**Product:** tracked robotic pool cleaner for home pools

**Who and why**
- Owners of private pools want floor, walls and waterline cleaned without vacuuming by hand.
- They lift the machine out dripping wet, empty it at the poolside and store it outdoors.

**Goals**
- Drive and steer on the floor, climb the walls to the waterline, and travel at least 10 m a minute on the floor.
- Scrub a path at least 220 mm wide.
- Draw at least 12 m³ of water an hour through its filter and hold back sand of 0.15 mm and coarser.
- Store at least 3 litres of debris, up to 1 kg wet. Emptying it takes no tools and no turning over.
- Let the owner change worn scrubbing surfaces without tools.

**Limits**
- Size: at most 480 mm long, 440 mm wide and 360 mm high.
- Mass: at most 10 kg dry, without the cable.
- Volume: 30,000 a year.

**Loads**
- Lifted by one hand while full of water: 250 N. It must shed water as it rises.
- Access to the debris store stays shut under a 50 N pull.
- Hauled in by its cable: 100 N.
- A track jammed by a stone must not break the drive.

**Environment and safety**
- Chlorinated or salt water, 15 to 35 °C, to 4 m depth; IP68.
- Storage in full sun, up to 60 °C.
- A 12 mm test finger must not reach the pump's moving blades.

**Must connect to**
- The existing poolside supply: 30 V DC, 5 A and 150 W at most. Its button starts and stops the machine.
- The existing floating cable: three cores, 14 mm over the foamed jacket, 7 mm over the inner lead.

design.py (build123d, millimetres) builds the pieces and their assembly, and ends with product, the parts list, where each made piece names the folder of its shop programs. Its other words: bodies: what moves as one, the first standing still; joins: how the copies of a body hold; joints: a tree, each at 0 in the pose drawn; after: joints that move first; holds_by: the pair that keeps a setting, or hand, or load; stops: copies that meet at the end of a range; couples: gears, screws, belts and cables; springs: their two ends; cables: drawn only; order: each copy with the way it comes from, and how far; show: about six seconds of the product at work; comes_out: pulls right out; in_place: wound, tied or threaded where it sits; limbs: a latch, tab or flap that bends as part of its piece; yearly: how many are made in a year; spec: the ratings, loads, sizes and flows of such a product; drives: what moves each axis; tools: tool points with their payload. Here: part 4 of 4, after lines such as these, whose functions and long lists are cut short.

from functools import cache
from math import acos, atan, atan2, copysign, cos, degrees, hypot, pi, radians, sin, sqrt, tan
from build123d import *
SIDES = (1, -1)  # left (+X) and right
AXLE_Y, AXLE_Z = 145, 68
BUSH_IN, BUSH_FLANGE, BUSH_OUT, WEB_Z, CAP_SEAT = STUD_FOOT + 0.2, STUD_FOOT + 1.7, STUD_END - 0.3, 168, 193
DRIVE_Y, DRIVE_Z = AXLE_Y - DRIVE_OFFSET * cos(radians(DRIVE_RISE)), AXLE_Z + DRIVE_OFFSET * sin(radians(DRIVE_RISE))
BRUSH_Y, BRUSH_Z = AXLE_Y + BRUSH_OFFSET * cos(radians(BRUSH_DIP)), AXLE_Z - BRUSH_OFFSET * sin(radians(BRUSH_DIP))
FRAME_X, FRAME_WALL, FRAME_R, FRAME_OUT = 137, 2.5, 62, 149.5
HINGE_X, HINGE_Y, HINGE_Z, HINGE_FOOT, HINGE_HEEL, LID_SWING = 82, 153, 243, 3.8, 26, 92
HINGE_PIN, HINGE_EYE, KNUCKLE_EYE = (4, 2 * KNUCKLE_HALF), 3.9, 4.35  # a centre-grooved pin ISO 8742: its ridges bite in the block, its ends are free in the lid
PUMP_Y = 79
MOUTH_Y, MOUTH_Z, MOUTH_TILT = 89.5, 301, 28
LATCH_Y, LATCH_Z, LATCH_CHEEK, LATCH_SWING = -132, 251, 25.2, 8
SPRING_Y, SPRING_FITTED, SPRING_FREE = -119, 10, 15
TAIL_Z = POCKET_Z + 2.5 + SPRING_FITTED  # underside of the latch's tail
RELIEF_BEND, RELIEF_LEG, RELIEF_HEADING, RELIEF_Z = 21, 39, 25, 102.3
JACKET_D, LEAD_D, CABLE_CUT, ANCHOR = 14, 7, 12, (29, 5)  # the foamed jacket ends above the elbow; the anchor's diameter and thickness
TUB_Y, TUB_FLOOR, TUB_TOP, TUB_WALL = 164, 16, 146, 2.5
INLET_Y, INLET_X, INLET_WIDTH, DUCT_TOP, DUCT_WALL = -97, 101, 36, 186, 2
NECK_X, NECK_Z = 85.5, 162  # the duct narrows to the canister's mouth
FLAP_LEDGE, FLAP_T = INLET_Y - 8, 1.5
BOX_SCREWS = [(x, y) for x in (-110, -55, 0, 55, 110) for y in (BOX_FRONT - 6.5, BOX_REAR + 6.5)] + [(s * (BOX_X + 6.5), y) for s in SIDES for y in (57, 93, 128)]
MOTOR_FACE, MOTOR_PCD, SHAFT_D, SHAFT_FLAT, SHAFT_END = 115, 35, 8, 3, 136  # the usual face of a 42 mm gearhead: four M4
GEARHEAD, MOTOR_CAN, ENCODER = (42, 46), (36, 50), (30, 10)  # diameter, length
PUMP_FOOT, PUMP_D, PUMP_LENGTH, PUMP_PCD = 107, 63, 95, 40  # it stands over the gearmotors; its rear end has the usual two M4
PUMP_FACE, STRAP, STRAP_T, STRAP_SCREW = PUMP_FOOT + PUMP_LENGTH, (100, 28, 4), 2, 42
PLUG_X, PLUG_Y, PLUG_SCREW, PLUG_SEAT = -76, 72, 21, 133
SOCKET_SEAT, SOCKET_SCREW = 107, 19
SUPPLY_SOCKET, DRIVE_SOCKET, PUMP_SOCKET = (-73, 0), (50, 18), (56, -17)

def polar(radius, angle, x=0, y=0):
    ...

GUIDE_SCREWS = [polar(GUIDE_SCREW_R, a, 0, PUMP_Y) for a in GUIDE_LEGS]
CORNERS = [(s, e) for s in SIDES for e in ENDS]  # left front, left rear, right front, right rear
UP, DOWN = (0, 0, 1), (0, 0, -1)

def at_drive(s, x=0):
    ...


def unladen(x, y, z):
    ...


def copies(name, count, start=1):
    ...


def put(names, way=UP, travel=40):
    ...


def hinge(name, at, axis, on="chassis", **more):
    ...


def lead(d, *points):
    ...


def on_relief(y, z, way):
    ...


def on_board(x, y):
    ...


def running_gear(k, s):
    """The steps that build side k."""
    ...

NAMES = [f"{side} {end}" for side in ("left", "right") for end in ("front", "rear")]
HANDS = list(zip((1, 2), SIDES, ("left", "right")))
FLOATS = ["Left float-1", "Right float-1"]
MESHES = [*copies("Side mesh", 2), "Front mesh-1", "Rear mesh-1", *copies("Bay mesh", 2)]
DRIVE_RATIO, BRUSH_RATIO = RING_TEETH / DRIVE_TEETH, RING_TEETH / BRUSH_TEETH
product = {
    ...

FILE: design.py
    "joints": [
        *(hinge(f"{name} wheel", (s * WEB_Z, e * AXLE_Y, AXLE_Z), (1, 0, 0)) for name, (s, e) in zip(NAMES, CORNERS)),
        *(hinge(f"{name} brush", (s * FRAME_X, e * BRUSH_Y, BRUSH_Z), (1, 0, 0)) for name, (s, e) in zip(NAMES, CORNERS)),
        *(hinge(f"{side} pinion", (s * MOTOR_FACE, DRIVE_Y, DRIVE_Z), (1, 0, 0)) for _, s, side in HANDS),
        hinge("impeller", (0, PUMP_Y, PUMP_FACE), UP),
        hinge("lid", (0, HINGE_Y, HINGE_Z), (-1, 0, 0), range=[0, LID_SWING], after={"latch": LATCH_SWING}, holds_by="hand"),
        hinge("latch", (0, LATCH_Y, LATCH_Z), (-1, 0, 0), on="lid", range=[0, LATCH_SWING]),
        {"name": "canister", "type": "slide", "on": "chassis", "moves": "canister", "at": unladen(0, INLET_Y, DUCT_TOP), "axis": list(UP), "range": [0, 220],
         "comes_out": True, "holds_by": "hand", "after": {"latch": LATCH_SWING, "lid": LID_SWING}},
    ],
    "stops": [{"joint": "lid", "at": LID_SWING, "between": ["Lid-1", "Hinge block-1"]}, {"joint": "latch", "at": LATCH_SWING, "between": ["Latch-1", "Lid-1"]}],
    "couples": [
        *({"follows": f"{side} pinion", "drive": f"{side} rear wheel", "ratio": DRIVE_RATIO, "between": [f"Drive pinion-{k}", f"Wheel-{2 * k}"]} for k, _, side in HANDS),
        *({"follows": f"{side} front wheel", "drive": f"{side} rear wheel", "between": [f"Wheel-{2 * k - 1}", f"Wheel-{2 * k}"], "belt": f"Track-{k}"} for k, _, side in HANDS),
        *({"follows": f"{name} brush", "drive": f"{name} wheel", "ratio": BRUSH_RATIO, "between": [f"Brush pinion-{n}", f"Wheel-{n}"]} for n, name in enumerate(NAMES, 1)),
    ],
    "drives": [
        *({"joint": f"{side} rear wheel", "by": [f"Gearmotor-{k}", f"Gearmotor shaft-{k}"], "rated": 2.8, "peak": 7, "speed": 180} for k, _, side in HANDS),
        {"joint": "impeller", "by": ["Pump motor-1", "Pump shaft-1"], "rated": 0.2, "peak": 0.3, "speed": 16800},
    ],
    "tools": [{"on": "Basket-1", "at": unladen(0, -20, 120), "payload_kg": 1}],  # wet leaves and sand
    "springs": [{"copy": "Latch spring-1", "from": ["lid", unladen(0, SPRING_Y, TAIL_Z - SPRING_FITTED)], "to": ["latch", unladen(0, SPRING_Y, TAIL_Z)]}],
    "limbs": [{"name": "inlet flap", "of": "Inlet flap-1", "box": [[-NECK_X, FLAP_LEDGE - INLET_Y + 1, -1], [NECK_X, INLET_WIDTH / 2, FLAP_T + 1]],
               "at": unladen(0, FLAP_LEDGE + 1, DUCT_TOP + FLAP_T / 2), "axis": [1, 0, 0], "range": [0, 60]}],
    # Electrics. The poolside box gives 30 V DC, 5 A at most, and its button starts and stops the robot by cutting that supply; it is left out.
    #   30 V rail: floating cable (plus, minus, data), plug, socket, J1, 5 A fuse. 3.3 V rail: step-down converter U1, 0.1 A.
    #   Right and left gearmotor: 24 V by PWM, 0.8 A, limited to 1.8 A; bridges U3 and U4; six-core leads to J2 and J3, which carry the Hall encoders too.
    #   Pump motor: 24 V by PWM, 3 A; gate driver U7 on a 12 V rail (R14, D5), switch Q1 with its freewheel diode; two-core lead to J4. Its shunt tells when the pump draws air.
    #   Comparators U6 chop the pump at 4.9 A, and when the three motors together take 5.9 A, which is 4.7 A from the supply: the tracks keep their peak.
    #   Accelerometer U5 and controller U2 sit on the board; U2 reads its own temperature, and rests the motors when the box passes 70 C.
    #   The leads of pump and socket have a loop of 120 more, so that they are plugged in with the cover lifted
    "cables": [
        lead(LEAD_D, on_relief(RELIEF_BEND + RELIEF_LEG + 6, 0, (0, 1, 0)), ((-103.5, -119, RELIEF_Z), (-0.5, 0.85, 0)), ((-120, -60, 111), (0, 1, 0.3)), ((-124, 44, PLUG_SEAT + 10), (0, 1, 0)), ((PLUG_X - 20, PLUG_Y, PLUG_SEAT + 10), (1, 0, 0))),
        lead(5, ((PLUG_X, PLUG_Y, SOCKET_SEAT - 7), DOWN), on_board(*SUPPLY_SOCKET)),
        *(lead(4, ((s * 14, DRIVE_Y - ENCODER[0] / 2, DRIVE_Z), (s * 0.3, -1, 0)), on_board(s * DRIVE_SOCKET[0], DRIVE_SOCKET[1])) for s in SIDES),
        lead(4, ((*polar(24, -60, 0, PUMP_Y), PUMP_FOOT), DOWN), on_board(*PUMP_SOCKET)),
    ],
    "order": [
        {"group": "pump head", "steps": [
            {"put": ["Box cover-1"]}, put("Pump seal-1"), put("Pump seal-2"), put(["Pump motor-1", "Pump shaft-1"], DOWN, 140),
            put("Pump strap-1", DOWN), put(copies("Pump screw", 2), DOWN), put(copies("Strap screw", 2), DOWN),
            put("Cable socket-1", DOWN, 60), put(copies("Socket screw", 2), DOWN, 60)]},
        {"group": "plug", "steps": [{"put": ["Cable plug-1"]}, {"put": ["Plug O-ring-1"], "in_place": "opened"}]},
        *({"group": f"gearmotor {k}", "steps": [{"put": [f"Gearmotor-{k}", f"Gearmotor shaft-{k}"]}, put(f"Motor plate-{k}", (s, 0, 0), 60), put(copies("Motor screw", 4, 4 * k - 3), (s, 0, 0))]} for k, s, _ in HANDS),
        {"group": "motor block", "steps": [
            {"put": ["Motor box-1"]}, put("Control board-1", UP, 80), put(copies("Board screw", 4), UP, 80),
            *(step for k, s, _ in HANDS for step in (
                {"put": [f"@gearmotor {k}"], "path": [[-s * 17.5, 0, 0], [0, 0, 70]]}, put(copies("Plate screw", 2, 2 * k - 1), UP, 60),
                put(f"Drive seal-{k}", (s, 0, 0)), put(f"Drive pin-{k}", at_drive(s).x_axis.direction * -s, 25))),
            put("Box gasket-1"), put("@pump head", UP, 70), put(copies("Cover screw", len(BOX_SCREWS)), UP, 150),
            put("Impeller-1"), put("Impeller screw-1"), put("Flow guide-1", UP, 140), put(copies("Guide screw", len(GUIDE_SCREWS)), UP, 170)]},
        {"group": "deck", "steps": [{"put": ["Well-1"]}, put("Nose-1", UP, 170), put(copies("Nose screw", 2), DOWN, 70), put("Handle-1", UP, 60), put(copies("Handle screw", 4), DOWN, 150)]},
        {"group": "cable", "steps": [{"put": ["Floating cable-1"]}, {"put": ["Strain relief-1"], "in_place": "poured"}]},
        {"group": "canister", "steps": [{"put": MESHES}, put("Basket-1", DOWN, 140), put("Canister top-1")]},  # the frame is moulded round the mesh
        {"group": "lid", "steps": [
            {"put": ["Lid-1"]}, put("Lid trim-1", UP, 110), put(copies("Trim screw", 4), DOWN, 70), put("Latch spring-1", UP, 80), {"put": ["Latch-1"], "path": [[0, 0, 7], [0, -70, 0]]}, put("Latch cap-1", UP, 80), put(copies("Cap screw", 2), DOWN, 60)]},
        {"put": ["Tub-1"]}, put(copies("Drain flap", 2), DOWN, 15), put("@motor block", UP, 130),
        put("@plug", UP, 180), put(copies("Plug screw", 2), UP, 160), put("@cable", UP, 190), put("Cable clamp-1", UP, 170), put(copies("Clamp screw", 2), UP, 180),
        put("Inlet duct-1", UP, 260), put(copies("Duct screw", 2), DOWN), put("Inlet flap-1", UP, 100),
        put(copies("Brush support", 2), DOWN, 90), put(copies("Support screw", 2), DOWN, 70),
        *(step for k, s, _ in HANDS for step in running_gear(k, s)),
        put(copies("Block screw", 4), DOWN),  # once the drive bushes have placed the block
        put("@deck", UP, 190), put(copies("Well screw", 4), UP, 150), put(FLOATS, UP, 130), put("Shell-1", UP, 190), put(copies("Shell screw", 4), UP, 70),
        put(copies("Hinge block", 2), UP, 70), put(copies("Hinge screw", 4), UP, 80), put("@canister", UP, 220), put("@lid", UP, 80),
        *({"put": [f"Hinge pin-{k}"], "path": [[-s * (HINGE_PIN[1] + 2), 0, 0], [0, 90, 0]]} for k, s, _ in HANDS),
    ],
    "show": [
        {"move": {"impeller": 2160, "inlet flap": 60, "left rear wheel": 270, "right rear wheel": 270}, "seconds": 1.8, "steady": True},
        {"move": {"impeller": 3600, "left rear wheel": 450, "right rear wheel": 90}, "seconds": 1.2, "steady": True},
        {"move": {"inlet flap": 0, "latch": LATCH_SWING}, "seconds": 0.4},
        {"move": {"lid": LID_SWING}, "seconds": 1.2},
        {"move": {"canister": 150}, "seconds": 1.2},
    ],
    "spec": {
        "size": [397, 434, 319],
        "grams": 9000,
        "loads": [
            {"on": "Handle-1", "newtons": 250, "way": [0, -0.89, 0.45]},  # lifted out full of water
            {"joint": "latch", "newtons": 50},
            *({"joint": f"{side} rear wheel", "newton_metres": 7} for _, _, side in HANDS),  # a jammed track
        ],
        "volts": 30, "watts": 150, "ip": 68,
        "flows": [
            {"of": "water", "bar": 0.1, "in": unladen(0, INLET_Y, TUB_FLOOR + 2), "out": unladen(0, -20, 150), "open": {"inlet flap": 60}, "bore": 15},
            {"of": "water", "bar": 0.1, "in": unladen(60, 60, 145), "out": unladen(0, MOUTH_Y, MOUTH_Z - 4), "bore": 10},
        ],
    },
}
